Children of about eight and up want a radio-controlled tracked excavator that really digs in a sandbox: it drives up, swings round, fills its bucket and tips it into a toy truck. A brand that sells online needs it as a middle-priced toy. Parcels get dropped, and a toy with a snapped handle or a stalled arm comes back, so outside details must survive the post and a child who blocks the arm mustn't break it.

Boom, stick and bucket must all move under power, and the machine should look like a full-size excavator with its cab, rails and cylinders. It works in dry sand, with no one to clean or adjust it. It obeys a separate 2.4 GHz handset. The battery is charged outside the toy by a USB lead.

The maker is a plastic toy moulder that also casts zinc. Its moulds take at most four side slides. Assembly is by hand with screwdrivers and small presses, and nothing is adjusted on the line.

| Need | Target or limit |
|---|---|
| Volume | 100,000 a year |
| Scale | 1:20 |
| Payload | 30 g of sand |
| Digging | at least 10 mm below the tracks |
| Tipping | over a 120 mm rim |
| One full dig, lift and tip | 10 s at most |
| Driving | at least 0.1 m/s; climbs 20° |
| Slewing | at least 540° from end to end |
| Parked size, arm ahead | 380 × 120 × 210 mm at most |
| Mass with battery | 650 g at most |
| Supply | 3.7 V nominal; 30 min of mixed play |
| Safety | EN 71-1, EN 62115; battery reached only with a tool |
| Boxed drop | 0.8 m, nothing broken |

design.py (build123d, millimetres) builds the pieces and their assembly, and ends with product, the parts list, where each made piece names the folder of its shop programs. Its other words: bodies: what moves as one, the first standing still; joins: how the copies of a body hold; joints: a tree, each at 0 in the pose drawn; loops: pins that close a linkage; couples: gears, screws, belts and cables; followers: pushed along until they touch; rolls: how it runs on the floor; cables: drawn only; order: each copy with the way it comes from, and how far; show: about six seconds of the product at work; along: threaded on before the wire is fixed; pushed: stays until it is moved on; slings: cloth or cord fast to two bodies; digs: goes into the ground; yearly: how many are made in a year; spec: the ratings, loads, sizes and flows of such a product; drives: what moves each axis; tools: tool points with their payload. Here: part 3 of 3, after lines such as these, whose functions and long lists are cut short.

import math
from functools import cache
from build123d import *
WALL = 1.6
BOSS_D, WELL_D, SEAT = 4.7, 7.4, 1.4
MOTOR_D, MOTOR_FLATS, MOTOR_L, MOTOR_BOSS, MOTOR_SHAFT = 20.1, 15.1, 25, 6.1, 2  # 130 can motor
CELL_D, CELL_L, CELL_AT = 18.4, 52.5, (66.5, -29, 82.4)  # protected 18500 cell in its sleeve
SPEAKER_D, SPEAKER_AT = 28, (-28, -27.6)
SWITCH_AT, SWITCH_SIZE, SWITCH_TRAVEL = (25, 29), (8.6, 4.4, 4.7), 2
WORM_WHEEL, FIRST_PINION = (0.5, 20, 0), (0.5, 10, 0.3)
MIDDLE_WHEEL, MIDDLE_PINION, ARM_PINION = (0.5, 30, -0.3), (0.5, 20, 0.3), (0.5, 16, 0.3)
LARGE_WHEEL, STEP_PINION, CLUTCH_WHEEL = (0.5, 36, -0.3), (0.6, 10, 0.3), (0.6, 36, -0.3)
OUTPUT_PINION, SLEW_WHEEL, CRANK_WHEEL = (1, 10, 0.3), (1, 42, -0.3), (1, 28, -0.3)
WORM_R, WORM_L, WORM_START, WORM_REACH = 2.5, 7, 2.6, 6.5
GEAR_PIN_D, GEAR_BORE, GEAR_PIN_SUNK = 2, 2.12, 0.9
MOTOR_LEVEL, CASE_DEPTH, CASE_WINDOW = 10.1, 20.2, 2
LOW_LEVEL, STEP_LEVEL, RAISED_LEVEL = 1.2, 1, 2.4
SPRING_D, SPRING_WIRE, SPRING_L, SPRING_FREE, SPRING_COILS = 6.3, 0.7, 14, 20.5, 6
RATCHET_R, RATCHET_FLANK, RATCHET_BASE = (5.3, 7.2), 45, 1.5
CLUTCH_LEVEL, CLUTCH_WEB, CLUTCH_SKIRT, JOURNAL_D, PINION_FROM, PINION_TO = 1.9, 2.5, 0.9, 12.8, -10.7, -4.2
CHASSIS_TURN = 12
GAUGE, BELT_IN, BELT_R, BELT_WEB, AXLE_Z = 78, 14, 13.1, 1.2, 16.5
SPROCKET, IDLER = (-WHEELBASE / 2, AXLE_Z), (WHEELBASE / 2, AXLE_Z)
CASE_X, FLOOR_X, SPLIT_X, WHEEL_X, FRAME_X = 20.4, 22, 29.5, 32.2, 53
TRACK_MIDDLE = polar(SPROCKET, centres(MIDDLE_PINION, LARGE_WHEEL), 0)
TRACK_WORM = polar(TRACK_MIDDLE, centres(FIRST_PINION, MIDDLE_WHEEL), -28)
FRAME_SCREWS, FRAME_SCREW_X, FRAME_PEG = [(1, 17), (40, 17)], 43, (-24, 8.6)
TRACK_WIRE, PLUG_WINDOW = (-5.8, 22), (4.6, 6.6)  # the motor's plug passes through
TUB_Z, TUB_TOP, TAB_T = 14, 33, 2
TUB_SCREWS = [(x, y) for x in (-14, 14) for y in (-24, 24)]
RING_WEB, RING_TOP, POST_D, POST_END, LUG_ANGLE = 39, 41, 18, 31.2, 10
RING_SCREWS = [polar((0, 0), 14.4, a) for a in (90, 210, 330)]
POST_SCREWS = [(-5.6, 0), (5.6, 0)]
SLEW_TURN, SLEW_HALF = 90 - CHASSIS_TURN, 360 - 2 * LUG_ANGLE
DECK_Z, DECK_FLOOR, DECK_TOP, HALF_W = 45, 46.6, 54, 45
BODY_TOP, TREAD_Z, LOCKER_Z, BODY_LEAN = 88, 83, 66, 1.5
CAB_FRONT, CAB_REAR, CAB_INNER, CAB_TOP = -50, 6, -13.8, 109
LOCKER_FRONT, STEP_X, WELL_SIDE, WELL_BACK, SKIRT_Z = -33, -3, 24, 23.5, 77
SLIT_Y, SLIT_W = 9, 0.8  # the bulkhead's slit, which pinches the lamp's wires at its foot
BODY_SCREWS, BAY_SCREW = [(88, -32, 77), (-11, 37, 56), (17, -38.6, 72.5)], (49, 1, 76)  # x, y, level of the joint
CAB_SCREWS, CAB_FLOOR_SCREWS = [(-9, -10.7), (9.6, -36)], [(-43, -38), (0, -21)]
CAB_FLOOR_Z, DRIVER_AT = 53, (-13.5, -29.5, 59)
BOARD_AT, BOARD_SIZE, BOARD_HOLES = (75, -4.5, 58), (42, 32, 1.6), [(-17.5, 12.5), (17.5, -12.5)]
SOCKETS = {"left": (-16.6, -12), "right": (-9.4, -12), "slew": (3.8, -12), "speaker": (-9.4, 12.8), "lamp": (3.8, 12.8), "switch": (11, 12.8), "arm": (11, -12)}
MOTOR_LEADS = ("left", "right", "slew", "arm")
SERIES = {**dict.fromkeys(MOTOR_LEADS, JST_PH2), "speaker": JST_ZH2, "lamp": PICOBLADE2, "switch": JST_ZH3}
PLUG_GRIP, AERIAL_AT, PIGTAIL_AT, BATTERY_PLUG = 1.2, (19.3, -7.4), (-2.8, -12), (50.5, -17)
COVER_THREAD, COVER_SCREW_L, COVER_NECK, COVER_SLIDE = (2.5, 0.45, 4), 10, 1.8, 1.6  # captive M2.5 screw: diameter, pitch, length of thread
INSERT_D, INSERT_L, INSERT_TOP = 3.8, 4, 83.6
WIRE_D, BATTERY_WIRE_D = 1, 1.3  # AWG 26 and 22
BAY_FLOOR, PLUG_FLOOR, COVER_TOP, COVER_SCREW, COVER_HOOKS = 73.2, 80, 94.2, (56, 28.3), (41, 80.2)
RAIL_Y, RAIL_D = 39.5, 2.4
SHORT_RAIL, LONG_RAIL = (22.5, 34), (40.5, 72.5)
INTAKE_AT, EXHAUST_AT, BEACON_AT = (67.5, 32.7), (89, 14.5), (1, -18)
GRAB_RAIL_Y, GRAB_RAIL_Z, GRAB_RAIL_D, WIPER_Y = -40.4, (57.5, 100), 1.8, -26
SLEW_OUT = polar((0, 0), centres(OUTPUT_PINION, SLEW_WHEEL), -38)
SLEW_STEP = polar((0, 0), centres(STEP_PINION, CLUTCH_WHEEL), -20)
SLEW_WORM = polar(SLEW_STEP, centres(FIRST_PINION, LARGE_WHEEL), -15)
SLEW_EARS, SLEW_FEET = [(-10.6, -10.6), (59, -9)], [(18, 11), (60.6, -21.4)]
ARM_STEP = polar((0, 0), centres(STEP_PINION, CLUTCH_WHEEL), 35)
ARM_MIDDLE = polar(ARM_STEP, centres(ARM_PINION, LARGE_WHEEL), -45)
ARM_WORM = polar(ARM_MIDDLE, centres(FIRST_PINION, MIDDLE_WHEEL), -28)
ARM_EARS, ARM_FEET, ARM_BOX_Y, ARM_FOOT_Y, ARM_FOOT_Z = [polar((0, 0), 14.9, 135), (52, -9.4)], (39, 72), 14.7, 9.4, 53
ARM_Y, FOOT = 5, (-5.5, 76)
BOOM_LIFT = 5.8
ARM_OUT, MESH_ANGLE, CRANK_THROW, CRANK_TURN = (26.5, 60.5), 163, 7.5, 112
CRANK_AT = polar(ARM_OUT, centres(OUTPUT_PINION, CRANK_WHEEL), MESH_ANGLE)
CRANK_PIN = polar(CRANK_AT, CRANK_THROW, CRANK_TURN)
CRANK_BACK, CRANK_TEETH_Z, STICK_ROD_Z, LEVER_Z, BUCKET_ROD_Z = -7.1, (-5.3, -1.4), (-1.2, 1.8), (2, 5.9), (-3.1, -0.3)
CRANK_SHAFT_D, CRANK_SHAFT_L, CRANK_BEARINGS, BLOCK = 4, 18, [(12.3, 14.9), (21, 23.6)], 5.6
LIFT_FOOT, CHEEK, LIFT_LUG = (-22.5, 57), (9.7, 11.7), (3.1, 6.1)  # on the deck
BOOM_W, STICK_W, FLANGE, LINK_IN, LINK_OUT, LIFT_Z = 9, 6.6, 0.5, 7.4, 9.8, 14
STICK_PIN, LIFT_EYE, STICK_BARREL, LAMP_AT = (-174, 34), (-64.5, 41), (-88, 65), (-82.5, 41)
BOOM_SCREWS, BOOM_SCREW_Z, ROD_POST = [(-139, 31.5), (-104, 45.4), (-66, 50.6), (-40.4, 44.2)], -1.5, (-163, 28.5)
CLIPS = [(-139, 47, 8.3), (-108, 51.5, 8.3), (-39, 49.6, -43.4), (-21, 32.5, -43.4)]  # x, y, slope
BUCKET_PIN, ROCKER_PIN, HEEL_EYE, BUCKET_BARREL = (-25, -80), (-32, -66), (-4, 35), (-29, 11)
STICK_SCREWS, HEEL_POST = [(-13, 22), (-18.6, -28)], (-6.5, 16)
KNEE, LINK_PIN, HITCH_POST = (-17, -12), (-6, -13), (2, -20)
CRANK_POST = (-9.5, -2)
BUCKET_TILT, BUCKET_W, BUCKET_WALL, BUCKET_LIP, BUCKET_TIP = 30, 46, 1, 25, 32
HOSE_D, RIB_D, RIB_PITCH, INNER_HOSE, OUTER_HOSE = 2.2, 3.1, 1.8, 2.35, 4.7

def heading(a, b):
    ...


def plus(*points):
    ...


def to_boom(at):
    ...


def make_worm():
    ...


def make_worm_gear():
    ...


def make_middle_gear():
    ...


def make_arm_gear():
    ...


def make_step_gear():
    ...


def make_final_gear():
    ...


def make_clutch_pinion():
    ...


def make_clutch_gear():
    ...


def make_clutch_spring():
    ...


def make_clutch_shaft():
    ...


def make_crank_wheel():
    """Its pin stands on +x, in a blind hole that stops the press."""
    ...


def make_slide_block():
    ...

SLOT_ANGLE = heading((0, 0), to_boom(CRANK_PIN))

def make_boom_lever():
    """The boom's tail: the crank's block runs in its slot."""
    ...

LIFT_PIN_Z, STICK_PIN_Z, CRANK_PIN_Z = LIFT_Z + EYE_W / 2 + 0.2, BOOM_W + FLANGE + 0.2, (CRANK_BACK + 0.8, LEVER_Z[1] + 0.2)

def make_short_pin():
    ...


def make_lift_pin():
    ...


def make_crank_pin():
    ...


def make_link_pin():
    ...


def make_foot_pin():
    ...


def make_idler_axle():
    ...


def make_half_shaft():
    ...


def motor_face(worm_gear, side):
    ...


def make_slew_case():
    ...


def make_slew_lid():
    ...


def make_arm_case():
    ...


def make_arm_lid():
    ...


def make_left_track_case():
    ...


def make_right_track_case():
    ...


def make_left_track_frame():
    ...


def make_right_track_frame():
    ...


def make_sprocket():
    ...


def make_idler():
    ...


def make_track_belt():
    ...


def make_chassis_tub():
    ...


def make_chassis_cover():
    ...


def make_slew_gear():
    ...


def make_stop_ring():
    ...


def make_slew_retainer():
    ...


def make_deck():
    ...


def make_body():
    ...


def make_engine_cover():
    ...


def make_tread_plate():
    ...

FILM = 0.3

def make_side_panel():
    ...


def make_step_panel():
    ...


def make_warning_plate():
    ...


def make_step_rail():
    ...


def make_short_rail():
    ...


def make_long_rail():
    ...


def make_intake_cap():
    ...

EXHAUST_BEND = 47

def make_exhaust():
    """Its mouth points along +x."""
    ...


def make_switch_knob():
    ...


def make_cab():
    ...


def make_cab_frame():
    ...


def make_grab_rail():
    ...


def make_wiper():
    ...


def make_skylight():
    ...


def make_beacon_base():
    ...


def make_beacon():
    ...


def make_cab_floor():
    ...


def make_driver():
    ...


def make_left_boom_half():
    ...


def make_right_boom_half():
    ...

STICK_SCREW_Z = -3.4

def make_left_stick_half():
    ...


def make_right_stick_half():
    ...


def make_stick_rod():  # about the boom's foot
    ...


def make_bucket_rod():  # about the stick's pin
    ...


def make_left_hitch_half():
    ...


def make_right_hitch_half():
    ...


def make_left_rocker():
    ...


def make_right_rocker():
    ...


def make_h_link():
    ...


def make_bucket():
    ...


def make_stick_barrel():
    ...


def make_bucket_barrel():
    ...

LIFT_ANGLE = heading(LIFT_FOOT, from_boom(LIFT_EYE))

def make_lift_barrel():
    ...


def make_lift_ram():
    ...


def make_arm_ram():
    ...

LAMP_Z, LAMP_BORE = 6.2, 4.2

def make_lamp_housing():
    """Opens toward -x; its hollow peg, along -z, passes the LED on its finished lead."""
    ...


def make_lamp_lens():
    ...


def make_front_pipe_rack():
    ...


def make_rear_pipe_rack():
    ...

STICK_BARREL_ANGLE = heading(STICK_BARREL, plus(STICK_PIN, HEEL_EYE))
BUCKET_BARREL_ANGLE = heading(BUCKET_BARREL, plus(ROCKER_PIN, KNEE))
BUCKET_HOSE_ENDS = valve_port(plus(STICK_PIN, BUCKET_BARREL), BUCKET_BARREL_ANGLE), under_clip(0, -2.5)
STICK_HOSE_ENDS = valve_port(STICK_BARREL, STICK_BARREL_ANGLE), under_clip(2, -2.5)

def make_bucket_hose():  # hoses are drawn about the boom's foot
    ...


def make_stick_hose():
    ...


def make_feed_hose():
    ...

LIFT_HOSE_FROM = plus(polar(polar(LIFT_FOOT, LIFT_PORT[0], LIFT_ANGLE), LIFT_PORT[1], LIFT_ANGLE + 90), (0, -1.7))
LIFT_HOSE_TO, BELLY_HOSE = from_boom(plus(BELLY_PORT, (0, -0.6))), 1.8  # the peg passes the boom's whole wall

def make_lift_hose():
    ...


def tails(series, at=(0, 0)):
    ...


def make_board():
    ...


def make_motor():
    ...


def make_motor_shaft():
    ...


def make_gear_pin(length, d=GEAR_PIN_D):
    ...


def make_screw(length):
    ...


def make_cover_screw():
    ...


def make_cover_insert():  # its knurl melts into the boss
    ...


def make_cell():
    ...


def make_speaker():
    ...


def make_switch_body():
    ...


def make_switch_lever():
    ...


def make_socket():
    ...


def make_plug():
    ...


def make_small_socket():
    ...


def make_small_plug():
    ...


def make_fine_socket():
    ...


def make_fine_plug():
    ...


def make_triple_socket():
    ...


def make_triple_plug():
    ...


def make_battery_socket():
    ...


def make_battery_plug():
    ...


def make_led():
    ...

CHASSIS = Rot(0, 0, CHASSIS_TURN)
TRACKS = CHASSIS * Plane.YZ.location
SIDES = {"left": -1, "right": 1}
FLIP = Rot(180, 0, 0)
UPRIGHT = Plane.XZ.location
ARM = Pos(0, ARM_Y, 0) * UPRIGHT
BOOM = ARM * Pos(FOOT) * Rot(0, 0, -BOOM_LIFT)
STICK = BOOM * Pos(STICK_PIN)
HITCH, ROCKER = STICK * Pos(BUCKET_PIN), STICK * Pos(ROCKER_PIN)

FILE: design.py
BUCKET = HITCH * Pos(HITCH_POST) * Rot(0, 0, BUCKET_TILT)
LAMP = BOOM * Pos(*LAMP_AT, BOOM_W)
LENS = LAMP * Pos(-6, 0, LAMP_Z) * Plane.YZ.location
LED = LENS * Pos(0, 0, 6.3) * FLIP
SLEW_BOX = Pos(*SLEW_OUT, DECK_FLOOR + WALL)
CRANK = ARM * Pos(CRANK_AT) * Rot(0, 0, CRANK_TURN)
SLIDE_BLOCK = BOOM * Pos(to_boom(CRANK_PIN)) * Rot(0, 0, SLOT_ANGLE)
ARM_BOX = Pos(0, ARM_BOX_Y, 0) * UPRIGHT * Pos(ARM_OUT)
SWITCH = Pos(*SWITCH_AT, BODY_TOP - WALL)
ON_BOARD = {lead: Pos(BOARD_AT) * Pos(*at, BOARD_SIZE[2]) for lead, at in SOCKETS.items()}


def on_axis(base, at, level, s=1, spin=0):
    """On an axis through a point of a drawing plane; s = -1 turns it over."""
    return base * Pos(*at, s * level) * Rot(0, 0, spin) * (FLIP if s < 0 else Pos())


def point(place, *at):
    return [round(v, 3) for v in (place * Pos(*at)).position]


def way(place, *along):
    return [round(v, 5) for v in (place * Pos(*along)).position - place.position]


def splayed(ends, level, angle):
    """A hose's two places, leaning outward about the line through its ends."""
    chord = Location((*ends[0], 0), heading(*ends))
    return [BOOM * Pos(0, 0, s * level) * chord * Rot(s * angle, 0, 0) * chord.inverse() for s in (1, -1)]


def gear_train(base, s, side, worm_gear, stages):
    """Places of a motor and its gears, each turned into mesh; a stage is (name, place, level, wheel, pinion)."""
    x, y = motor_face(worm_gear, side)
    places = {"motor": base * Plane((x, y, s * MOTOR_LEVEL), x_dir=(0, 0, s), z_dir=(-1, 0, 0)).location,
              "worm": base * Plane((x - WORM_START, y, s * MOTOR_LEVEL), x_dir=(0, -side, 0), z_dir=(-1, 0, 0)).location,
              "worm gear": on_axis(base, worm_gear, LOW_LEVEL, s)}
    before, spin, driver = worm_gear, 0, FIRST_PINION
    for name, at, level, wheel, pinion in stages:
        spin = meshing(before, spin, driver, at, wheel)
        places[name] = on_axis(base, at, level, s, spin)
        before, driver = at, pinion
    return places


def meshing(at, spin, gear, other_at, other):
    line = heading(at, other_at)
    return line + 180 - 180 / other[1] + (line - spin) * gear[1] / other[1]


TRAINS = {name: gear_train(TRACKS * Pos(0, 0, s * FLOOR_X), s, 1, TRACK_WORM, [("middle gear", TRACK_MIDDLE, LOW_LEVEL, MIDDLE_WHEEL, MIDDLE_PINION), ("final gear", SPROCKET, LOW_LEVEL, LARGE_WHEEL, None)])
          for name, s in SIDES.items()}
TRAINS["slew"] = gear_train(SLEW_BOX, 1, -1, SLEW_WORM, [("step gear", SLEW_STEP, STEP_LEVEL, LARGE_WHEEL, STEP_PINION), ("clutch", (0, 0), CLUTCH_LEVEL, CLUTCH_WHEEL, None)])
TRAINS["arm"] = gear_train(ARM_BOX, -1, 1, ARM_WORM, [("middle gear", ARM_MIDDLE, RAISED_LEVEL, MIDDLE_WHEEL, ARM_PINION), ("step gear", ARM_STEP, STEP_LEVEL, LARGE_WHEEL, STEP_PINION),
                                                      ("clutch", (0, 0), CLUTCH_LEVEL, CLUTCH_WHEEL, None)])


def ratchet_turn(train, box, s, spin):
    """Turns a clutch by whole teeth of its wheel until its pinion is in mesh too."""
    gear, wanted = TRAINS[train]["clutch"], on_axis(box, (0, 0), 0, s, spin)
    off, pitch = heading((0, 0), way(gear.inverse() * wanted, 1, 0, 0)), 360 / OUTPUT_PINION[1]
    turn = min((360 * k / CLUTCH_WHEEL[1] for k in range(CLUTCH_WHEEL[1])), key=lambda a: abs((a - off + pitch / 2) % pitch - pitch / 2))
    return gear * Rot(0, 0, turn) * Pos(0, 0, -CLUTCH_LEVEL)


CLUTCHES = [ratchet_turn("slew", SLEW_BOX, 1, meshing((0, 0), CHASSIS_TURN, SLEW_WHEEL, SLEW_OUT, OUTPUT_PINION)),
            ratchet_turn("arm", ARM_BOX, -1, meshing(CRANK_AT, CRANK_TURN, CRANK_WHEEL, ARM_OUT, OUTPUT_PINION))]
GEAR_PINS = [on_axis(TRACKS, TRACK_WORM, FLOOR_X - GEAR_PIN_SUNK, s) for s in SIDES.values()]
GEAR_PINS += [on_axis(SLEW_BOX, at, -GEAR_PIN_SUNK) for at in (SLEW_WORM, SLEW_STEP)] + [on_axis(ARM_BOX, at, -GEAR_PIN_SUNK, -1) for at in (ARM_WORM, ARM_MIDDLE, ARM_STEP)]

SCREWS = {  # the 2.3 x 8 screws, by what they fasten
    **{name: [on_axis(TRACKS, at, SEAT - FRAME_SCREW_X, -s) for at in FRAME_SCREWS] for name, s in SIDES.items()},
    "retainer": [Pos(*at, POST_END - WALL) * FLIP for at in POST_SCREWS],
    "slew": [on_axis(SLEW_BOX, at, MOTOR_LEVEL) for at in SLEW_FEET],
    "arm": [Pos(x, ARM_FOOT_Y, ARM_FOOT_Z + 2) for x in ARM_FEET],
    "board": [on_axis(Pos(BOARD_AT), at, BOARD_SIZE[2]) for at in BOARD_HOLES],
    "cab floor": [Pos(*at, CAB_FLOOR_Z + WALL) for at in CAB_FLOOR_SCREWS],
    "cab": [Pos(*at, DECK_TOP + WALL) for at in CAB_SCREWS],
    "body": [Pos(x, y, level - SEAT) * FLIP for x, y, level in BODY_SCREWS],
    "bay": [Pos(BAY_SCREW) * Pos(0, 0, SEAT)],
    "boom": [on_axis(BOOM, at, SEAT - BOOM_SCREW_Z, -1) for at in BOOM_SCREWS],
    "stick": [on_axis(STICK, at, SEAT - STICK_SCREW_Z, -1) for at in STICK_SCREWS],
    "hitch": [on_axis(HITCH, HITCH_POST, LINK_IN + SEAT)]}

CYLINDERS = {  # barrel's eye, ram's eye
    **{f"{name} lift": (on_axis(ARM, LIFT_FOOT, -s * LIFT_Z, 1, LIFT_ANGLE), on_axis(BOOM, LIFT_EYE, -s * LIFT_Z, 1, LIFT_ANGLE + BOOM_LIFT + 180)) for name, s in SIDES.items()},
    "stick": (on_axis(BOOM, STICK_BARREL, 0, 1, STICK_BARREL_ANGLE), on_axis(STICK, HEEL_EYE, 0, 1, STICK_BARREL_ANGLE + 180)),
    "bucket": (on_axis(STICK, BUCKET_BARREL, 0, 1, BUCKET_BARREL_ANGLE), on_axis(ROCKER, KNEE, 0, 1, BUCKET_BARREL_ANGLE + 180))}
SIDE_PANELS = [Pos(0, s * HALF_W, DECK_TOP) * Rot(90 + s * BODY_LEAN, 0, 0) * Pos(0, -DECK_TOP, -FILM * (s > 0)) for s in SIDES.values()]
STEP_PANEL = Plane((STEP_X - 3, 33.5, LOCKER_Z), x_dir=(0, -1, 0), z_dir=(LOCKER_Z - BODY_TOP, 0, 3)).location
RACKS = [on_axis(BOOM, (x, y), 0, 1, slope) * Rot(-90, 0, 0) for x, y, slope in CLIPS[::2]]
LIFT_HOSES = [Plane(point(ARM, *LIFT_HOSE_FROM, -s * LIFT_Z), x_dir=(run := LIFT_HOSE_TO[0] - LIFT_HOSE_FROM[0], across := s * (BELLY_HOSE - LIFT_Z), 0), z_dir=(across, -run, 0)).location for s in SIDES.values()]

if __name__ == "__main__":
    motor, motor_shaft, worm, worm_gear, middle_gear, step_gear, final_gear = make_motor(), make_motor_shaft(), make_worm(), make_worm_gear(), make_middle_gear(), make_step_gear(), make_final_gear()
    clutch_pinion, clutch_gear, clutch_spring, clutch_shaft = make_clutch_pinion(), make_clutch_gear(), make_clutch_spring(), make_clutch_shaft()
    sprocket, idler, belt, half_shaft, idler_axle = make_sprocket(), make_idler(), make_track_belt(), make_half_shaft(), make_idler_axle()
    short_pin, link_pin, lift_pin, gear_pin, short_gear_pin = make_short_pin(), make_link_pin(), make_lift_pin(), make_gear_pin(16), make_gear_pin(10)
    short_screw, screw, long_screw, case_screw = make_screw(6), make_screw(8), make_screw(10), make_screw(18)
    lift_barrel, lift_ram, arm_ram, side_panel, socket, plug = make_lift_barrel(), make_lift_ram(), make_arm_ram(), make_side_panel(), make_socket(), make_plug()
    bucket_hose, stick_hose, feed_hose, lift_hose = make_bucket_hose(), make_stick_hose(), make_feed_hose(), make_lift_hose()
    assembly = Compound(children=[
        CHASSIS * make_chassis_tub(),  # Chassis tub-1
        CHASSIS * Pos(0, 0, TUB_Z) * make_chassis_cover(),  # Chassis cover-1
        TRACKS * make_left_track_case(),  # Left track case-1
        TRACKS * make_right_track_case(),  # Right track case-1
        TRACKS * make_left_track_frame(),  # Left track frame-1
        TRACKS * make_right_track_frame(),  # Right track frame-1
        *[on_axis(TRACKS, SPROCKET, WHEEL_X, s) * sprocket for s in SIDES.values()],  # Sprocket
        *[on_axis(TRACKS, IDLER, WHEEL_X, s) * idler for s in SIDES.values()],  # Idler
        *[on_axis(TRACKS, SPROCKET, FRAME_X - 1, s) * half_shaft for s in SIDES.values()],  # Half shaft
        *[on_axis(TRACKS, IDLER, FRAME_X, s) * idler_axle for s in SIDES.values()],  # Idler axle
        *[on_axis(TRACKS, (0, AXLE_Z), GAUGE / 2, s) * belt for s in SIDES.values()],  # Track belt
        *[train["motor"] * motor for train in TRAINS.values()],  # Motor
        *[train["motor"] * motor_shaft for train in TRAINS.values()],  # Motor shaft
        *[train["worm"] * worm for train in TRAINS.values()],  # Worm
        *[train["worm gear"] * worm_gear for train in TRAINS.values()],  # Worm gear
        *[TRAINS[name]["middle gear"] * middle_gear for name in SIDES],  # Middle gear
        TRAINS["arm"]["middle gear"] * make_arm_gear(),  # Arm gear-1
        *[TRAINS[name]["final gear"] * final_gear for name in SIDES],  # Final gear
        *[TRAINS[name]["step gear"] * step_gear for name in ("slew", "arm")],  # Step gear
        *[place * clutch_pinion for place in CLUTCHES],  # Clutch pinion
        *[place * Pos(0, 0, CLUTCH_LEVEL) * clutch_gear for place in CLUTCHES],  # Clutch gear
        *[place * Pos(0, 0, CLUTCH_LEVEL + CLUTCH_WEB) * clutch_spring for place in CLUTCHES],  # Clutch spring
        *[place * clutch_shaft for place in CLUTCHES],  # Clutch shaft
        *[place * gear_pin for place in GEAR_PINS],  # Gear pin
        *[on_axis(TRACKS, TRACK_MIDDLE, FLOOR_X - GEAR_PIN_SUNK, s) * short_gear_pin for s in SIDES.values()],  # Short gear pin
        CHASSIS * make_slew_gear(),  # Slew gear-1
        Pos(0, 0, RING_WEB) * make_stop_ring(),  # Stop ring-1
        Pos(0, 0, POST_END) * make_slew_retainer(),  # Slew retainer-1
        make_deck(),  # Deck-1
        SLEW_BOX * make_slew_case(),  # Slew case-1
        SLEW_BOX * make_slew_lid(),  # Slew lid-1
        ARM_BOX * make_arm_case(),  # Arm case-1
        ARM_BOX * make_arm_lid(),  # Arm lid-1
        Pos(BOARD_AT) * make_board(),  # Board-1
        *[ON_BOARD[lead] * socket for lead in MOTOR_LEADS],  # Socket
        *[ON_BOARD[lead] * plug for lead in MOTOR_LEADS],  # Plug
        ON_BOARD["speaker"] * make_small_socket(),  # Small socket-1
        ON_BOARD["speaker"] * make_small_plug(),  # Small plug-1
        ON_BOARD["lamp"] * make_fine_socket(),  # Fine socket-1
        ON_BOARD["lamp"] * make_fine_plug(),  # Fine plug-1
        ON_BOARD["switch"] * make_triple_socket(),  # Triple socket-1
        ON_BOARD["switch"] * make_triple_plug(),  # Triple plug-1
        Pos(*SPEAKER_AT, DECK_FLOOR) * Rot(0, 0, 90) * make_speaker(),  # Speaker-1
        Pos(CELL_AT) * Rot(-90, 0, 0) * make_cell(),  # Cell-1
        Pos(*BATTERY_PLUG, PLUG_FLOOR) * make_battery_socket(),  # Battery socket-1
        Pos(*BATTERY_PLUG, PLUG_FLOOR) * make_battery_plug(),  # Battery plug-1
        SWITCH * make_switch_body(),  # Switch body-1
        SWITCH * Pos(-SWITCH_TRAVEL / 2, 0, 0) * make_switch_lever(),  # Switch lever-1

        SWITCH * Pos(-SWITCH_TRAVEL / 2, 0, WALL + 0.1) * make_switch_knob(),  # Switch knob-1
        make_body(),  # Body-1
        make_engine_cover(),  # Engine cover-1
        Pos(0, 0, TREAD_Z) * make_tread_plate(),  # Tread plate-1
        *[place * side_panel for place in SIDE_PANELS],  # Side panel
        STEP_PANEL * make_step_panel(),  # Step panel-1
        Pos(0, RAIL_Y, 0) * UPRIGHT * make_step_rail(),  # Step rail-1
        Pos(SHORT_RAIL[0], RAIL_Y, BODY_TOP) * UPRIGHT * make_short_rail(),  # Short rail-1
        Pos(LONG_RAIL[0], RAIL_Y, BODY_TOP) * UPRIGHT * make_long_rail(),  # Long rail-1
        Pos(*INTAKE_AT, BODY_TOP) * make_intake_cap(),  # Intake cap-1
        Pos(*EXHAUST_AT, BODY_TOP) * UPRIGHT * Rot(0, 0, 90 - EXHAUST_BEND) * make_exhaust(),  # Exhaust-1
        make_cab(),  # Cab-1
        make_cab_frame(),  # Cab frame-1
        make_cab_floor(),  # Cab floor-1
        Pos(DRIVER_AT) * UPRIGHT * make_driver(),  # Driver-1
        Pos(0, 0, CAB_TOP - 0.7) * make_skylight(),  # Skylight-1
        Pos(*BEACON_AT, CAB_TOP + 0.3) * make_beacon_base(),  # Beacon base-1
        Pos(*BEACON_AT, CAB_TOP + 2.9) * make_beacon(),  # Beacon-1
        Pos(0, GRAB_RAIL_Y, 0) * UPRIGHT * make_grab_rail(),  # Grab rail-1
        Pos(0, WIPER_Y, 0) * UPRIGHT * make_wiper(),  # Wiper-1
        BOOM * make_left_boom_half(),  # Left boom half-1
        BOOM * make_right_boom_half(),  # Right boom half-1
        BOOM * make_boom_lever(),  # Boom lever-1
        CRANK * make_crank_wheel(),  # Crank wheel-1
        CRANK * Pos(0, 0, CRANK_TEETH_Z[1] - CRANK_SHAFT_L) * make_gear_pin(CRANK_SHAFT_L, CRANK_SHAFT_D),  # Crank shaft-1
        CRANK * Pos(CRANK_THROW, 0, CRANK_PIN_Z[1]) * make_crank_pin(),  # Crank pin-1
        SLIDE_BLOCK * make_slide_block(),  # Slide block-1
        BOOM * make_stick_rod(),  # Stick rod-1
        LAMP * make_lamp_housing(),  # Lamp housing-1
        LENS * make_lamp_lens(),  # Lamp lens-1
        LED * make_led(),  # LED-1
        STICK * make_left_stick_half(),  # Left stick half-1
        STICK * make_right_stick_half(),  # Right stick half-1
        STICK * make_bucket_rod(),  # Bucket rod-1
        on_axis(STICK, (-13.8, -35), STICK_W, 1, -17) * make_warning_plate(),  # Warning plate-1
        HITCH * make_left_hitch_half(),  # Left hitch half-1
        HITCH * make_right_hitch_half(),  # Right hitch half-1
        BUCKET * make_bucket(),  # Bucket-1
        ROCKER * make_left_rocker(),  # Left rocker-1
        ROCKER * make_right_rocker(),  # Right rocker-1
        on_axis(ROCKER, KNEE, 0, 1, heading(plus(ROCKER_PIN, KNEE), plus(BUCKET_PIN, LINK_PIN))) * make_h_link(),  # H link-1
        *[CYLINDERS[f"{name} lift"][0] * lift_barrel for name in SIDES],  # Lift barrel
        *[CYLINDERS[f"{name} lift"][1] * lift_ram for name in SIDES],  # Lift ram
        CYLINDERS["stick"][0] * make_stick_barrel(),  # Stick barrel-1
        CYLINDERS["bucket"][0] * make_bucket_barrel(),  # Bucket barrel-1
        *[CYLINDERS[name][1] * arm_ram for name in ("stick", "bucket")],  # Arm ram
        on_axis(ARM, FOOT, CHEEK[1]) * make_foot_pin(),  # Foot pin-1
        *[on_axis(base, at, LIFT_PIN_Z, s) * lift_pin for base, at in ((ARM, LIFT_FOOT), (BOOM, LIFT_EYE)) for s in (1, -1)],  # Lift pin
        *[on_axis(STICK, (0, 0), STICK_PIN_Z, s) * short_pin for s in (1, -1)],  # Short pin
        *[on_axis(base, at, LINK_OUT) * link_pin for base, at in ((HITCH, (0, 0)), (HITCH, LINK_PIN), (ROCKER, (0, 0)))],  # Link pin
        RACKS[0] * make_front_pipe_rack(),  # Front pipe rack-1
        RACKS[1] * make_rear_pipe_rack(),  # Rear pipe rack-1
        *[place * bucket_hose for place in splayed(BUCKET_HOSE_ENDS, OUTER_HOSE, 4)],  # Bucket hose
        *[place * stick_hose for place in splayed(STICK_HOSE_ENDS, INNER_HOSE, 11)],  # Stick hose
        *[BOOM * Pos(0, 0, s * OUTER_HOSE) * feed_hose for s in (1, -1)],  # Feed hose
        *[place * lift_hose for place in LIFT_HOSES],  # Lift hose
        *[place * screw for places in SCREWS.values() for place in places],  # Screw
        *[CHASSIS * Pos(*at, TUB_TOP - SEAT) * FLIP * short_screw for at in RING_SCREWS],  # Short screw
        Pos(*COVER_SCREW, BODY_TOP + SEAT) * make_cover_screw(),  # Cover screw-1
        Pos(*COVER_SCREW, INSERT_TOP) * make_cover_insert(),  # Cover insert-1
        *[CHASSIS * Pos(*at, TUB_Z - WALL) * FLIP * long_screw for at in TUB_SCREWS],  # Long screw
        *[on_axis(box, at, CASE_DEPTH + WALL, s) * case_screw for box, s, ears in ((SLEW_BOX, 1, SLEW_EARS), (ARM_BOX, -1, ARM_EARS)) for at in ears],  # Case screw
    ])


# ---------------------------------------------------------------- product
WHITE, BLACK, CHARCOAL, GREY, NATURAL = "#f4f4f7 plastic", "#1c1c1e plastic", "#38393b plastic", "#9aa1ad plastic", "#ece9df plastic"
MADE = {
    ("ABS", WHITE): ["Body", "Cab", "Left boom half", "Right boom half", "Left stick half", "Right stick half", "Left rocker", "Right rocker", "H link"],
    ("ABS", CHARCOAL): ["Chassis tub", "Chassis cover", "Left track case", "Right track case", "Left track frame", "Right track frame", "Sprocket", "Idler", "Deck", "Cab frame", "Cab floor",
                        "Slew case", "Slew lid", "Arm case", "Arm lid", "Intake cap", "Exhaust"],
    ("ABS", BLACK): ["Left hitch half", "Right hitch half", "Lamp housing", "Front pipe rack", "Rear pipe rack", "Beacon base"],
    ("ABS", "#55575b plastic"): ["Lift barrel", "Stick barrel", "Bucket barrel", "Tread plate"],
    ("ABS", GREY): ["Lift ram", "Arm ram", "Switch knob"],
    ("TPU", BLACK): ["Step rail", "Short rail", "Long rail", "Grab rail", "Wiper"],
    ("PS", "clear"): ["Skylight", "Lamp lens"],
    ("PS", "#f0242c plastic"): ["Beacon"],
    ("acetal (POM)", NATURAL): ["Worm", "Middle gear", "Arm gear", "Clutch gear", "Slew gear", "Crank wheel", "Slide block", "Stop ring", "Slew retainer"],
    ("PA6-GF30", WHITE): ["Stick rod", "Bucket rod", "Boom lever"],
    ("PA6", NATURAL): ["Worm gear", "Step gear", "Final gear", "Clutch pinion"],
    ("TPE", CHARCOAL): ["Track belt"],
    ("TPE", BLACK): ["Bucket hose", "Stick hose", "Feed hose", "Lift hose"],
    ("TPE", "#62d844 plastic"): ["Driver"],
    ("zinc", "#303136 paint"): ["Bucket"],
    ("zinc", "chrome"): ["Engine cover"],
    ("PVC", CHARCOAL): ["Side panel", "Step panel"],
    ("PVC", "#f2c411 plastic"): ["Warning plate"],
    ("cold-heading steel C10C", "blackened steel"): ["Short pin", "Link pin", "Half shaft"],
    ("cold-heading steel C10C", "zinc steel"): ["Foot pin", "Lift pin", "Crank pin", "Idler axle", "Clutch shaft"],
    ("stainless steel 304", "stainless steel"): ["Clutch spring"],
    ("FR4", "green"): ["Board"]}
MOTOR, SLIDE_SWITCH, CONNECTOR = "small brushed DC motor 130, 3.7 V, 13000 rpm, knurled shaft, 100 nF across its terminals, 0.65 A PTC cut-out in its end cap", "slide switch SPDT, 8.6 x 4.4, 2 mm travel, lever 3", "JST PH 2.0 connector pair, 2 ways, 2 A"
OWN_CONNECTORS = {"speaker": ("Small", "JST ZH 1.5 connector pair, 2 ways, 1 A"), "lamp": ("Fine", "Molex PicoBlade 1.25 connector pair, 2 ways, 1 A"), "switch": ("Triple", "JST ZH 1.5 connector pair, 3 ways, 1 A")}
BOUGHT = {
    "Motor": {"bought": MOTOR, "material": "steel", "finish": "zinc steel", "grams": 16.6},
    "Motor shaft": {"bought": MOTOR, "material": "steel", "finish": "steel", "grams": 0.27},
    "Cell": {"bought": "lithium-ion battery, one 18500 cell, 3.7 V 1200 mAh, with protection circuit, thermistor and lead", "finish": "#1f8fc4 plastic", "grams": 33},
    "Speaker": {"bought": "toy loudspeaker with film cone, 28 mm, 16 ohm, 0.5 W", "material": "zinc steel", "finish": "zinc steel", "grams": 5.5},
    "Switch body": {"bought": SLIDE_SWITCH, "material": "zinc steel", "finish": "zinc steel", "grams": 0.37},
    "Switch lever": {"bought": SLIDE_SWITCH, "material": "PA6", "finish": "black plastic", "grams": 0.04},
    "Socket": {"bought": CONNECTOR, "material": "PA6", "finish": "white plastic", "grams": 0.1},
    "Plug": {"bought": CONNECTOR, "material": "PA6", "finish": "white plastic", "grams": 0.1},
    **{f"{kind} {half}": {"bought": pair, "material": "PA6", "finish": "white plastic", "grams": 0.05} for kind, pair in OWN_CONNECTORS.values() for half in ("socket", "plug")},
    **{f"Battery {half}": {"bought": "JST SM 2.5 connector pair, 2 ways, 3 A", "material": "PA6", "finish": "black plastic", "grams": 0.4} for half in ("socket", "plug")},
    "LED": {"bought": "white LED 3 mm, 3 V 20 mA, leads cropped", "finish": "clear", "grams": 0.1},
    "Cover screw": {"bought": "captive pan head machine screw M2.5 x 10, cross recess, reduced shank, thread 4 long", "material": "steel", "finish": "zinc steel", "grams": 0.5,
                    "threads": [{"male": True, "d": COVER_THREAD[0], "pitch": COVER_THREAD[1], "from": [0, 0, COVER_THREAD[2] - COVER_SCREW_L], "to": [0, 0, -COVER_SCREW_L]}]},
    "Cover insert": {"bought": "knurled brass heat-set insert M2.5 x 4", "material": "brass", "finish": "brass", "grams": 0.2,
                     "threads": [{"male": False, "d": COVER_THREAD[0], "pitch": COVER_THREAD[1], "from": [0, 0, 0], "to": [0, 0, -INSERT_L]}]},
    "Gear pin": {"bought": "ISO2338 2x16"}, "Short gear pin": {"bought": "ISO2338 2x10"}, "Crank shaft": {"bought": "ISO2338 4x18"},
    "Short screw": {"bought": "TAPPING 2.3x6"}, "Screw": {"bought": "TAPPING 2.3x8", "finish": "blackened steel"}, "Long screw": {"bought": "TAPPING 2.3x10"}, "Case screw": {"bought": "TAPPING 2.3x18"}}
UP, DOWN, LEFT, RIGHT, AHEAD = [0, 0, 1], [0, 0, -1], [0, -1, 0], [0, 1, 0], [-1, 0, 0]


def copies(name, *numbers):
    return [f"{name}-{n}" for n in numbers]


def singles(*names):
    return [f"{name}-1" for name in names]


def screws(*groups):
    order = [group for group, places in SCREWS.items() for _ in places]
    return [f"Screw-{n}" for n, group in enumerate(order, 1) if group in groups]


def connectors(half, leads):
    return [f"{half.title()}-{MOTOR_LEADS.index(lead) + 1}" if lead in MOTOR_LEADS else f"{OWN_CONNECTORS[lead][0]} {half}-1" for lead in leads]


def plugs(*leads):
    return connectors("plug", leads)


def hinge(name, on, place, axis=RIGHT, moves=None, **more):
    return {"name": name, "type": "hinge", "on": on, "moves": moves or name, "at": point(place), "axis": axis, **more}


def put(names, side=None, travel=40):
    return {"put": [names] if isinstance(names, str) else names, **({"from": side, "travel": travel} if side else {})}


def against(side):
    return [-v for v in side]


BOARD_SOCKETS = connectors("socket", SOCKETS)
bodies = {
    "chassis": singles("Chassis tub"),
    "stop ring": singles("Stop ring"),
    "deck": singles("Deck", "Slew retainer", "Slew case", "Slew lid", "Arm case", "Arm lid", "Board", "Speaker", "Cell", "Battery socket", "Battery plug", "Switch body", "Body", "Engine cover", "Tread plate", "Step panel", "Step rail",
                    "Short rail", "Long rail", "Intake cap", "Exhaust", "Cab", "Cab frame", "Cab floor", "Driver", "Skylight", "Beacon base", "Beacon", "Grab rail", "Wiper")
    + copies("Motor", 3, 4) + copies("Gear pin", 3, 4, 5, 6, 7) + BOARD_SOCKETS + plugs(*SOCKETS) + copies("Side panel", 1, 2) + singles("Foot pin", "Cover screw", "Cover insert")
    + copies("Lift pin", 1, 2) + copies("Case screw", 1, 2, 3, 4) + screws("retainer", "slew", "arm", "board", "cab floor", "cab", "body", "bay"),
    "switch": singles("Switch lever", "Switch knob"),
    "boom": singles("Left boom half", "Right boom half", "Boom lever", "Lamp housing", "Lamp lens", "LED", "Front pipe rack", "Rear pipe rack") + copies("Lift pin", 3, 4) + screws("boom")
    + [f"{name} hose-{n}" for name in ("Stick", "Feed", "Lift") for n in (1, 2)],
    "stick": singles("Left stick half", "Right stick half", "Warning plate") + copies("Short pin", 1, 2) + screws("stick"),
    "bucket": singles("Left hitch half", "Right hitch half", "Bucket") + copies("Link pin", 1, 2) + screws("hitch"),
    "rocker": singles("Left rocker", "Right rocker") + ["Link pin-3"],
    "crank": singles("Crank wheel", "Crank shaft", "Crank pin"), "slide block": singles("Slide block"),
    "h link": singles("H link"), "stick rod": singles("Stick rod"), "bucket rod": singles("Bucket rod")}
joints = [
    hinge("slew", "chassis", Pos(0, 0, RING_TOP), UP, "deck", range=[-SLEW_HALF - SLEW_TURN, SLEW_HALF - SLEW_TURN]),
    hinge("stop ring", "chassis", Pos(0, 0, RING_TOP), UP),
    hinge("dig", "deck", CRANK * Pos(0, 0, CRANK_BACK), LEFT, "crank"), hinge("boom", "deck", BOOM), hinge("stick", "boom", STICK), hinge("bucket", "stick", HITCH),
    {"name": "slide block", "type": "slide", "on": "boom", "moves": "slide block", "at": point(SLIDE_BLOCK, 0, 0, sum(LEVER_Z) / 2), "axis": way(SLIDE_BLOCK, 1, 0, 0)},
    hinge("stick rod", "stick", STICK * Pos(HEEL_POST)), hinge("bucket rod", "boom", BOOM * Pos(ROD_POST)),
    hinge("rocker", "stick", ROCKER), hinge("h link", "rocker", ROCKER * Pos(KNEE)),
    {"name": "switch", "type": "slide", "on": "deck", "moves": "switch", "at": point(SWITCH), "axis": [1, 0, 0], "range": [0, SWITCH_TRAVEL], "holds_by": singles("Switch body", "Switch lever")}]
loops = [{"between": pair, "at": point(place), "axis": RIGHT} for pair, place in (
    (["slide block", "crank"], SLIDE_BLOCK), (["stick rod", "crank"], SLIDE_BLOCK), (["bucket rod", "bucket"], HITCH * Pos(CRANK_POST)), (["h link", "bucket"], HITCH * Pos(LINK_PIN)))]
for name, base, end, tube, rod in (("left lift", "deck", "boom", "Lift barrel-1", "Lift ram-1"), ("right lift", "deck", "boom", "Lift barrel-2", "Lift ram-2"),
                                   ("stick", "boom", "stick", "Stick barrel-1", "Arm ram-1"), ("bucket", "stick", "rocker", "Bucket barrel-1", "Arm ram-2")):
    foot, eye = CYLINDERS[name]
    bodies |= {f"{name} barrel": [tube], f"{name} ram": [rod]}
    joints += [hinge(f"{name} barrel", base, foot), {"name": f"{name} ram", "type": "slide", "on": f"{name} barrel", "moves": f"{name} ram", "at": point(foot, 40, 0, 0), "axis": way(foot, 1, 0, 0)}]
    loops.append({"between": [f"{name} ram", end], "at": point(eye), "axis": RIGHT})
bodies["bucket barrel"] += copies("Bucket hose", 1, 2)

# Each drive from its joint back to its motor: the body that carries it, the gear at the joint, then (body, copies, turns for one of the gear before)
DRIVES = {
    **{name: (f"{name} track", "chassis", f"Final gear-{n}", [("middle gear", [f"Middle gear-{n}"], -LARGE_WHEEL[1] / MIDDLE_PINION[1]), ("worm gear", [f"Worm gear-{n}"], -MIDDLE_WHEEL[1] / FIRST_PINION[1]),
                                                              ("worm", [f"Worm-{n}", f"Motor shaft-{n}"], -WORM_WHEEL[1])]) for n, name in enumerate(SIDES, 1)},
    "slew": ("slew", "deck", "Slew gear-1", [("clutch", ["Clutch pinion-1", "Clutch shaft-1", "Clutch spring-1", "Clutch gear-1"], SLEW_WHEEL[1] / OUTPUT_PINION[1]),
                                             ("step gear", ["Step gear-1"], -CLUTCH_WHEEL[1] / STEP_PINION[1]), ("worm gear", ["Worm gear-3"], -LARGE_WHEEL[1] / FIRST_PINION[1]),
                                             ("worm", ["Worm-3", "Motor shaft-3"], WORM_WHEEL[1])]),
    "arm": ("dig", "deck", "Crank wheel-1", [("clutch", ["Clutch pinion-2", "Clutch shaft-2", "Clutch spring-2", "Clutch gear-2"], CRANK_WHEEL[1] / OUTPUT_PINION[1]),
                                             ("step gear", ["Step gear-2"], -CLUTCH_WHEEL[1] / STEP_PINION[1]), ("middle gear", ["Arm gear-1"], -LARGE_WHEEL[1] / ARM_PINION[1]),
                                             ("worm gear", ["Worm gear-4"], -MIDDLE_WHEEL[1] / FIRST_PINION[1]), ("worm", ["Worm-4", "Motor shaft-4"], WORM_WHEEL[1])])}
# Only shafts under 95 rpm run in ABS, in greased bores
GEAR_AXES = {"left": way(TRACKS, 0, 0, 1), "right": way(TRACKS, 0, 0, 1), "slew": UP, "arm": RIGHT}
MOTOR_TORQUE, MOTOR_STALL, MOTOR_RPM, WORM_YIELD, SPUR_YIELD = 0.0007, 0.0037, 10000, 0.42, 0.93
RUNNING_AMPS, STALL_AMPS, LIMIT_AMPS, SENSE_OHMS = 0.5, 1.9, 0.9, 0.22
LIMIT_TORQUE = MOTOR_TORQUE + (MOTOR_STALL - MOTOR_TORQUE) * (LIMIT_AMPS - RUNNING_AMPS) / (STALL_AMPS - RUNNING_AMPS)
SHEAR_MODULUS, FRICTION = 70000, 0.2
SPRING_FORCE = SHEAR_MODULUS * SPRING_WIRE ** 4 / (8 * (SPRING_D - SPRING_WIRE) ** 3 * SPRING_COILS) * (SPRING_FREE - SPRING_L)
CLUTCH_SLIP = SPRING_FORCE * sum(RATCHET_R) / 2000 * math.tan(math.radians(RATCHET_FLANK) + math.atan(FRICTION))  # N m; twice what the loaded arm asks
couples, drives = [], []
for n, (name, (joint, carrier, gear, stages)) in enumerate(DRIVES.items(), 1):
    before = joint
    for stage, parts, ratio in stages:
        body, place = f"{name} {stage}", TRAINS[name][stage]
        bodies[body] = parts
        joints.append(hinge(body, carrier, place, way(place, 0, 0, 1) if stage == "worm" else GEAR_AXES[name]))
        couples.append({"follows": body, "drive": before, "ratio": ratio, "between": [parts[0], gear]})
        before, gear = body, parts[-1]
    total = abs(math.prod(ratio for _, _, ratio in stages))
    gain = total * WORM_YIELD * SPUR_YIELD ** (len(stages) - 1)
    peak = LIMIT_TORQUE * gain if name in SIDES else CLUTCH_SLIP * abs(stages[0][2])
    drives.append({"joint": joint, "by": [f"Motor-{n}", f"Motor shaft-{n}"], "rated": round(MOTOR_TORQUE * gain, 3), "peak": round(peak, 3), "speed": round(6 * MOTOR_RPM / total)})

joins = [[f"Worm-{n}", f"Motor shaft-{n}", "press"] for n in (1, 2, 3, 4)]
order = [put("Chassis tub-1"), put("Slew gear-1", UP), put(copies("Short screw", 1, 2, 3), DOWN), put("Stop ring-1", UP), put("Deck-1", UP), put("Slew retainer-1", DOWN), put(screws("retainer"), DOWN)]


def motor_steps(name, n, side):
    return [{"group": f"{name} motor", "steps": [put([f"Motor-{n}", f"Motor shaft-{n}"]), put(f"Worm-{n}", way(TRAINS[name]["worm"], 0, 0, 1))]}, put(f"@{name} motor", side)]


for n, (name, s) in enumerate(SIDES.items(), 1):
    out, case = way(TRACKS, 0, 0, s), f"{name.title()} track case-1"
    bodies |= {f"{name} track": [f"Sprocket-{n}", f"Half shaft-{n}", f"Final gear-{n}"], f"{name} idler": [f"Idler-{n}"]}
    joints += [hinge(f"{name} {wheel}", "chassis", on_axis(TRACKS, at, GAUGE / 2, s), GEAR_AXES[name]) for wheel, at in (("track", SPROCKET), ("idler", IDLER))]
    couples.append({"follows": f"{name} idler", "drive": f"{name} track", "between": [f"Idler-{n}", f"Sprocket-{n}"], "belt": f"Track belt-{n}"})
    joins += [[f"Half shaft-{n}", f"Sprocket-{n}", "press"], [f"Half shaft-{n}", f"Final gear-{n}", "press"], [f"Idler axle-{n}", case, "press"]]
    order += [{"group": f"{name} track unit", "steps": [
        put(case), put([f"Gear pin-{n}", f"Short gear pin-{n}"], out), put(f"Middle gear-{n}", out), put([f"Worm gear-{n}", f"Final gear-{n}"], out), *motor_steps(name, n, out),
        put(f"{name.title()} track frame-1", out), put(screws(name), against(out)), put(f"Idler-{n}", way(TRACKS, 1, 0, 0)), put(f"Sprocket-{n}", out),
        put([f"Half shaft-{n}", f"Idler axle-{n}"], out), {"put": [f"Track belt-{n}"], "in_place": "wound"}]},  # the closed belt is stretched over its wheels from the side
        put(f"@{name} track unit", out, 100)]
order += [put("Chassis cover-1", DOWN), put(copies("Long screw", 1, 2, 3, 4), DOWN)]
for n, name, pins, gears in ((1, "slew", (3, 4), ["Step gear-1", "Worm gear-3"]), (2, "arm", (5, 6, 7), ["Arm gear-1", "Step gear-2", "Worm gear-4"])):
    side = GEAR_AXES[name]
    joins.append([f"Clutch shaft-{n}", f"Clutch pinion-{n}", "press"])
    order += [{"group": f"{name} gearbox", "steps": [
        put(f"{name.title()} case-1"), put(copies("Gear pin", *pins), side),
        {"group": f"{name} slip clutch", "steps": [put(f"Clutch pinion-{n}"), *[put(f"Clutch {part}-{n}", side) for part in ("gear", "spring", "shaft")]]}, put(f"@{name} slip clutch", side),
        *[put(gear, side) for gear in gears], *motor_steps(name, n + 2, side), put(f"{name.title()} lid-1", side), put(copies("Case screw", 2 * n - 1, 2 * n), side)]},
        put(f"@{name} gearbox", UP, 60), put(screws(name), UP)]
order += [
    {"group": "receiver", "steps": [put("Board-1"), put(BOARD_SOCKETS, UP)]}, put("@receiver", UP), put(screws("board"), UP), put(plugs("left", "right", "slew", "arm"), UP),
    {"put": ["Crank wheel-1"], "path": [[0, -6.6, 0], [0, 0, 40]]}, put("Crank shaft-1", RIGHT),
    {"group": "digging arm", "steps": [
        put("Left stick half-1"), put(["Stick rod-1", "Bucket barrel-1", "Arm ram-1"], RIGHT), put("Bucket rod-1", RIGHT), put("Right stick half-1", RIGHT), put(screws("stick"), RIGHT),
        put("Warning plate-1", LEFT), put("Arm ram-2", way(CYLINDERS["bucket"][0], 1, 0, 0), 60), put("Stick barrel-1", way(CYLINDERS["stick"][1], 1, 0, 0)),
        put("Right hitch half-1", RIGHT), put("Bucket-1", LEFT, 60), put("Left hitch half-1", LEFT), put(screws("hitch"), LEFT), put("H link-1", [-0.6, 0, -0.8]),
        put("Left rocker-1", LEFT), put("Right rocker-1", RIGHT), put(copies("Link pin", 1, 2, 3), LEFT),
        {"group": "work light", "steps": [put("Lamp lens-1"), *[put(part, way(LENS, 0, 0, 1)) for part in singles("LED", "Lamp housing")]]},
        {"group": "left boom side", "steps": [put("Left boom half-1"), put("Boom lever-1", RIGHT), put("@work light", LEFT)]}, put("@left boom side", LEFT),
        put(singles("Front pipe rack", "Rear pipe rack"), RIGHT), put("Right boom half-1", RIGHT), put(screws("boom"), RIGHT), put("Short pin-1", LEFT), put("Short pin-2", RIGHT)]},
    put("@digging arm", UP, 90), put("Foot pin-1", LEFT, 60), put("Slide block-1", LEFT, 60), put("Crank pin-1", LEFT, 60)]
for n, side in ((1, LEFT), (2, RIGHT)):
    order += [{"group": f"lift cylinder {n}", "steps": [put(f"Lift barrel-{n}"), put(f"Lift ram-{n}", way(CYLINDERS["left lift"][0], 1, 0, 0), 50)]}, put(f"@lift cylinder {n}", UP, 90),
              put(copies("Lift pin", n, n + 2), side)]
order += [
    {"put": copies("Lift hose", 1, 2), "in_place": "threaded"},  # hoses are bent and their ends pushed home
    put("Speaker-1", UP), put(plugs("speaker", "lamp"), UP), put("Cab floor-1", UP, 70), put(screws("cab floor"), UP), put("Driver-1", UP),
    {"group": "cabin", "steps": [put("Cab-1"), put("Cab frame-1", [-0.992, 0, -0.125], 60), put(singles("Grab rail", "Wiper"), AHEAD), put(singles("Skylight", "Beacon base"), UP), put("Beacon-1", UP)]},
    put("@cabin", UP, 90), put(screws("cab"), UP, 70),
    {"group": "engine house", "steps": [
        put("Body-1"), put(singles("Switch body", "Switch lever"), DOWN), put(singles("Switch knob", "Tread plate", "Step rail", "Short rail", "Long rail", "Exhaust"), UP), put(singles("Intake cap", "Cover insert"), UP),
        put("Side panel-1", LEFT), put("Side panel-2", RIGHT), put("Step panel-1", AHEAD, 12),
        {"put": ["Battery socket-1"], "turn": {"at": [*BATTERY_PLUG, PLUG_FLOOR], "axis": [1, 0, 0], "angle": 90}, "path": [[0, 1.7, 0], [0, 0, -60]]}]},  # up through its hole and over onto the floor
    put(plugs("switch"), UP),  # the switch's service loop lets the body stand beside the deck meanwhile
    put("@engine house", UP, 90), put(screws("body"), DOWN, 90), put(screws("bay"), UP),
    put("Cell-1", UP), {"put": ["Battery plug-1"], "path": [[0, 7.7, 0], [0, 0, 30]]}, {"put": ["Engine cover-1"], "path": [[0, COVER_SLIDE, 0], [0, 0, 30]]}, put("Cover screw-1", UP),
    *[{"put": copies(f"{name} hose", 1, 2), "in_place": "threaded"} for name in ("Bucket", "Stick", "Feed")]]

joins += [[part, "Body-1", "snap"] for part in singles("Step rail", "Short rail", "Long rail")] + [[part, "Cab frame-1", "snap"] for part in singles("Grab rail", "Wiper")]
joins += [[part, "Body-1", "press"] for part in copies("Feed hose", 1, 2) + singles("Cover insert")]
joins += [[part, "Body-1", "glue"] for part in singles("Tread plate", "Step panel", "Switch body", "Intake cap", "Exhaust") + copies("Side panel", 1, 2)]
joins += [[part, "Deck-1", "press"] for part in singles("Foot pin") + copies("Lift pin", 1, 2)]
joins += [[part, "Board-1", "solder"] for part in BOARD_SOCKETS] + [[f"{end} pipe rack-1", "Left boom half-1", "glue"] for end in ("Front", "Rear")]
joins += [[*singles(a, b), "glue"] for a, b in (("Cab frame", "Cab"), ("Skylight", "Cab"), ("Warning plate", "Left stick half"), ("Lamp lens", "Lamp housing"), ("LED", "Lamp lens"),
                                                ("Lamp housing", "Left boom half"), ("Beacon base", "Cab"), ("Beacon", "Beacon base"), ("Driver", "Cab floor"), ("Switch knob", "Switch lever"),
                                                ("Left rocker", "Right rocker"))]
joins += [["Battery socket-1", "Body-1", "rests"], ["Battery plug-1", "Battery socket-1", "snap"]]  # the socket hangs on the board's pigtail
joins += [[pin, f"{seat}-1", "press"] for pin, seat in (("Lift pin-3", "Left boom half"), ("Lift pin-4", "Right boom half"), ("Short pin-1", "Left stick half"), ("Short pin-2", "Right stick half"),
                                                        ("Crank shaft-1", "Crank wheel"), ("Crank pin-1", "Crank wheel"), ("Boom lever-1", "Left boom half"),
                                                        ("Link pin-1", "Right hitch half"), ("Link pin-2", "Right hitch half"), ("Link pin-3", "Right rocker"))]
joins += [[f"{name} hose-{n}", f"{name} barrel-{n if name == 'Lift' else 1}", "press"] for name in ("Bucket", "Stick", "Lift") for n in (1, 2)]
# The hoses are solid soft dummies that bend between two links and never come taut
slings = [[f"{name} hose-{n}", "boom", other] for n, side in enumerate(SIDES, 1) for name, other in (("Bucket", "bucket barrel"), ("Stick", "stick barrel"), ("Feed", "deck"), ("Lift", f"{side} lift barrel"))]


def socket_at(name, x=0, y=0, z=0):
    """A point measured from where a lead leaves its plug."""
    *_, height, _, _ = SERIES[name]
    return point(ON_BOARD[name], x, y, height + PLUG_GRIP + z)


def twin_lead(name, route, body, ends, start=None, leaves=UP, d=WIRE_D):
    """A red and a black wire from a plug on the board, or another start, to two terminals; the route's points are (body, point, direction in which the wires lie side by side)."""
    half_span = 1 if start else tails(SERIES[name])[-1][0]
    return [{"d": d, "finish": finish,
             "through": [["deck", list(plus(start or socket_at(name), (s * half_span, 0, 0))), leaves], *[[on, [p + s * 0.55 * d * v for p, v in zip(at, beside)]] for on, at, beside in route], [body, list(end)]]}
            for s, finish, end in zip((-1, 1), ("red plastic", "black plastic"), ends)]


def via(on, beside, *points):
    return [(on, at, beside) for at in points]


def terminals(name):
    return [point(TRAINS[name]["motor"], x, 0, -MOTOR_L - 3) for x in (-6.6, 6.6)]


BACK = against(AHEAD)
cables = []
for name, s in SIDES.items():
    lane, low = 7 + 1.1 * s, DECK_FLOOR + 1
    over_deck = via("deck", RIGHT, socket_at(name, -3, 4.5 + 1.5 * s, 3), (52, -9 + 1.2 * s, 65), (49, -7.5 + 1.2 * s, 53), (43, lane - 9.5, low + 0.6), (36, lane - 5, low), (26, lane, low), (14, lane, low),
                    (6.5, lane - 0.3, low + 0.2), (1.5, lane - 4.2, DECK_Z + 1), (0, lane - 6.5, DECK_Z - 6), (0, lane - 7, POST_END))
    loop = ((2, 24, 2.5), (11, 19.5, 3.5), (17, 18.5, 9), (11, 18.5, 13.5), (2, 20.5, 11), (-4.5, 22, 12.5), (*TRACK_WIRE, 17), (*TRACK_WIRE, FLOOR_X), (-3.8, 21.5, 28))  # slack for the slew's twist
    in_tub = via("chassis", UP, *[point(TRACKS, u, h, s * w) for u, h, w in loop])
    cables += twin_lead(name, over_deck + in_tub, "chassis", terminals(name))
cables += twin_lead("slew", via("deck", BACK, (83, -20, 70), (85.5, -25, 66), (82.5, -29.5, 60)), "deck", terminals("slew"))
cables += twin_lead("arm", via("deck", BACK, (86.5, -13, 71), (88.5, -2, 72), (91.5, 9, 71)) + via("deck", UP, (94, 15, 68), (94, 21, 63.5)), "deck", terminals("arm"))
cables += twin_lead("pigtail", via("deck", BACK, (72.2, -16.5, 66), (72.2, -12, 69.4), (72, -3, 69.4)) + via("deck", RIGHT, (67.5, 1, 67)) + via("deck", AHEAD, (64, -3, 65), (67, -9, 65.5))  # slack for fitting the body
                    + via("deck", UP, (69.6, -14, 69), (67.5, -20, 69.6)) + via("deck", RIGHT, (58, -20.5, 69.6)) + via("deck", BACK, (51, -21.5, 73.4), (50.2, -22, 79.2), (50.5, -20, 82.5)), "deck",
                    [plus((*BATTERY_PLUG, PLUG_FLOOR), (x, 0, 3)) for x in (-1.25, 1.25)], plus(BOARD_AT, (*PIGTAIL_AT, BOARD_SIZE[2])), UP, BATTERY_WIRE_D)
cables += twin_lead("battery", via("deck", BACK, (50.5, 6.5, 86.3), (50.5, 2.5, 89.6), (50.5, -8, 89.4), (50.5, -21, 89.4)) + via("deck", RIGHT, (55.5, -26, 89.3)), "deck",
                    [plus(CELL_AT, (-6.4, y, 6.6)) for y in (2, 4)], plus((*BATTERY_PLUG, PLUG_FLOOR), (0, 18, 3)), RIGHT, BATTERY_WIRE_D)
cables += twin_lead("switch", via("deck", BACK, (86, 6.5, 73), (86, -2, 76), (86, -18, 76), (84, -24, 79), (82, -18, 82.5), (82, 0, 82.5), (82, 18, 82.5), (84, 32, 82), (86, 36, 78), (86, 32, 74), (84, 20, 73.5))  # service loop
                    + via("deck", RIGHT, (81.5, 11.4, 71.5), (74, 11.3, 70), (56, 11.3, 70), (42, 10.5, 74), (31, 11.5, 78.6), (27.5, 18, 78.8), (27, 25, 78)), "deck",
                    [point(SWITCH, x, 0, -SWITCH_SIZE[2] - 2.5) for x in (0, 2)])
cables += twin_lead("speaker", via("deck", RIGHT, (62, 4, 69.8), (55, -4, 68), (45, -4, 63), (34, -0.8, 56), (25, -0.8, 48.4), (17, -1.2, 47.6), (12, -3, 47.4))
                    + via("deck", UP, (7, -8, 48), (2, -14, 48.4), (-8, -16, 49), (-20, -14.6, 51.2)), "deck", [(SPEAKER_AT[0] + x, SPEAKER_AT[1] + 9, DECK_FLOOR + 3.9) for x in (1.4, -1.4)])
cables += twin_lead("lamp", via("deck", UP, (75, 4.5, 68.6), (58, 6.5, 68.6), (49, 7.5, 64), (38, 4, 56), (30, 6, 50.4), (22, 10.5, 48.6), (6, 10.6, 48.6), (-3, 10, 51), (-7.5, SLIT_Y, 54.5), (-13, SLIT_Y, 55.5), (-21, 5.5, 56))
                    + via("deck", BACK, (-29, 5.5, 61), (-28.5, 6.5, 68))  # with a loop for the boom's swing
                    + via("boom", BACK, *[point(BOOM, x, y, z) for x, y, z in ((-16.5, -4, -2.8), (-14, 1, -3), (-19, 8.5, -4), (-41, 24, -4), (-64, 32, -4), (-76, 39, -4), (-82, 48, -3.6), (-84, 49.6, 0.4), (-84, 47.6, 4.6), (*LAMP_AT, 6), (*LAMP_AT, 11))]),
                    "boom", [point(LED, x, 0, -2) for x in (-1.2, 1.2)])
cables.append({"d": WIRE_D, "finish": "white plastic",  # quarter-wave aerial
               "through": [["deck", list(plus(BOARD_AT, (*AERIAL_AT, BOARD_SIZE[2]), step))] for step in ((0, 0, 0), (0, 0, 10), (0, 4, 19), (0, 14, 22))]})

product = {
    "name": "Radio-controlled toy crawler excavator, 1:20",
    "yearly": 100000,
    "pieces": {**{name: {"folder": name.lower().replace(" ", "_"), "material": material, "finish": finish} for (material, finish), names in MADE.items() for name in names}, **BOUGHT},
    "bodies": bodies, "joins": joins, "joints": joints, "loops": loops, "couples": couples, "drives": drives, "slings": slings, "order": order,
    "followers": [{"joint": "stop ring", "between": ["Stop ring-1", "Deck-1"], "pushed": True}],  # its lug ends the slew between those of deck and slew gear
    "rolls": {"along": way(TRACKS, 1, 0, 0), "wheels": [["left track", "Sprocket-1"], ["right track", "Sprocket-2"]]},  # the sprockets roll on their belts, which lie on the floor
    "tools": [{"on": "Bucket-1", "at": point(BUCKET, 6, -20, 0), "payload_kg": 0.03}],
    # Main rail: the cell gives 3 to 4.2 V and up to 3 A through the battery lead, a resettable fuse and transistor Q1, which the slide switch turns on; the switch is the stop.
    # Logic rail: 3 V, 25 mA from the low-dropout regulator U4, for controller U1, radio U2 and sound chip U3.
    # Left and right track motors, by the two leads down the slew post, slew motor and arm motor: an H bridge each, with four gate lines from U1, off at rest and for 1 ms before it reverses.
    # Each draws 0.5 A running; U1 reads its sense resistor, chops it to 0.9 A starting or stalled, and stops it after 2 s at that limit. Slew and arm run in turn.
    # Work light: an output of U3, 10 mA, by the lead inside the boom. Speaker: U3 and Q2, 0.26 A.
    # All leads come finished, with their plugs. The aerial's end is free.
    # There are no brakes, encoders, sensors or fans.
    "cables": cables,
    "digs": ["Bucket-1"],
    "show": [{"move": {"switch": SWITCH_TRAVEL}, "seconds": 0.3}, {"light": True, "seconds": 0.2}, {"move": {"dig": 40}, "seconds": 1}, {"move": {"slew": -SLEW_TURN}, "seconds": 1.5},
             {"move": {"roll": 100}, "seconds": 1}, {"move": {"dig": 150}, "seconds": 2.6}, {"move": {"dig": 220, "roll": 0}, "seconds": 1.7}, {"move": {"slew": 0}, "seconds": 1.5},
             {"move": {"dig": 360}, "seconds": 3.3}],
    "spec": {"grams": 570, "volts": 3.7},
}
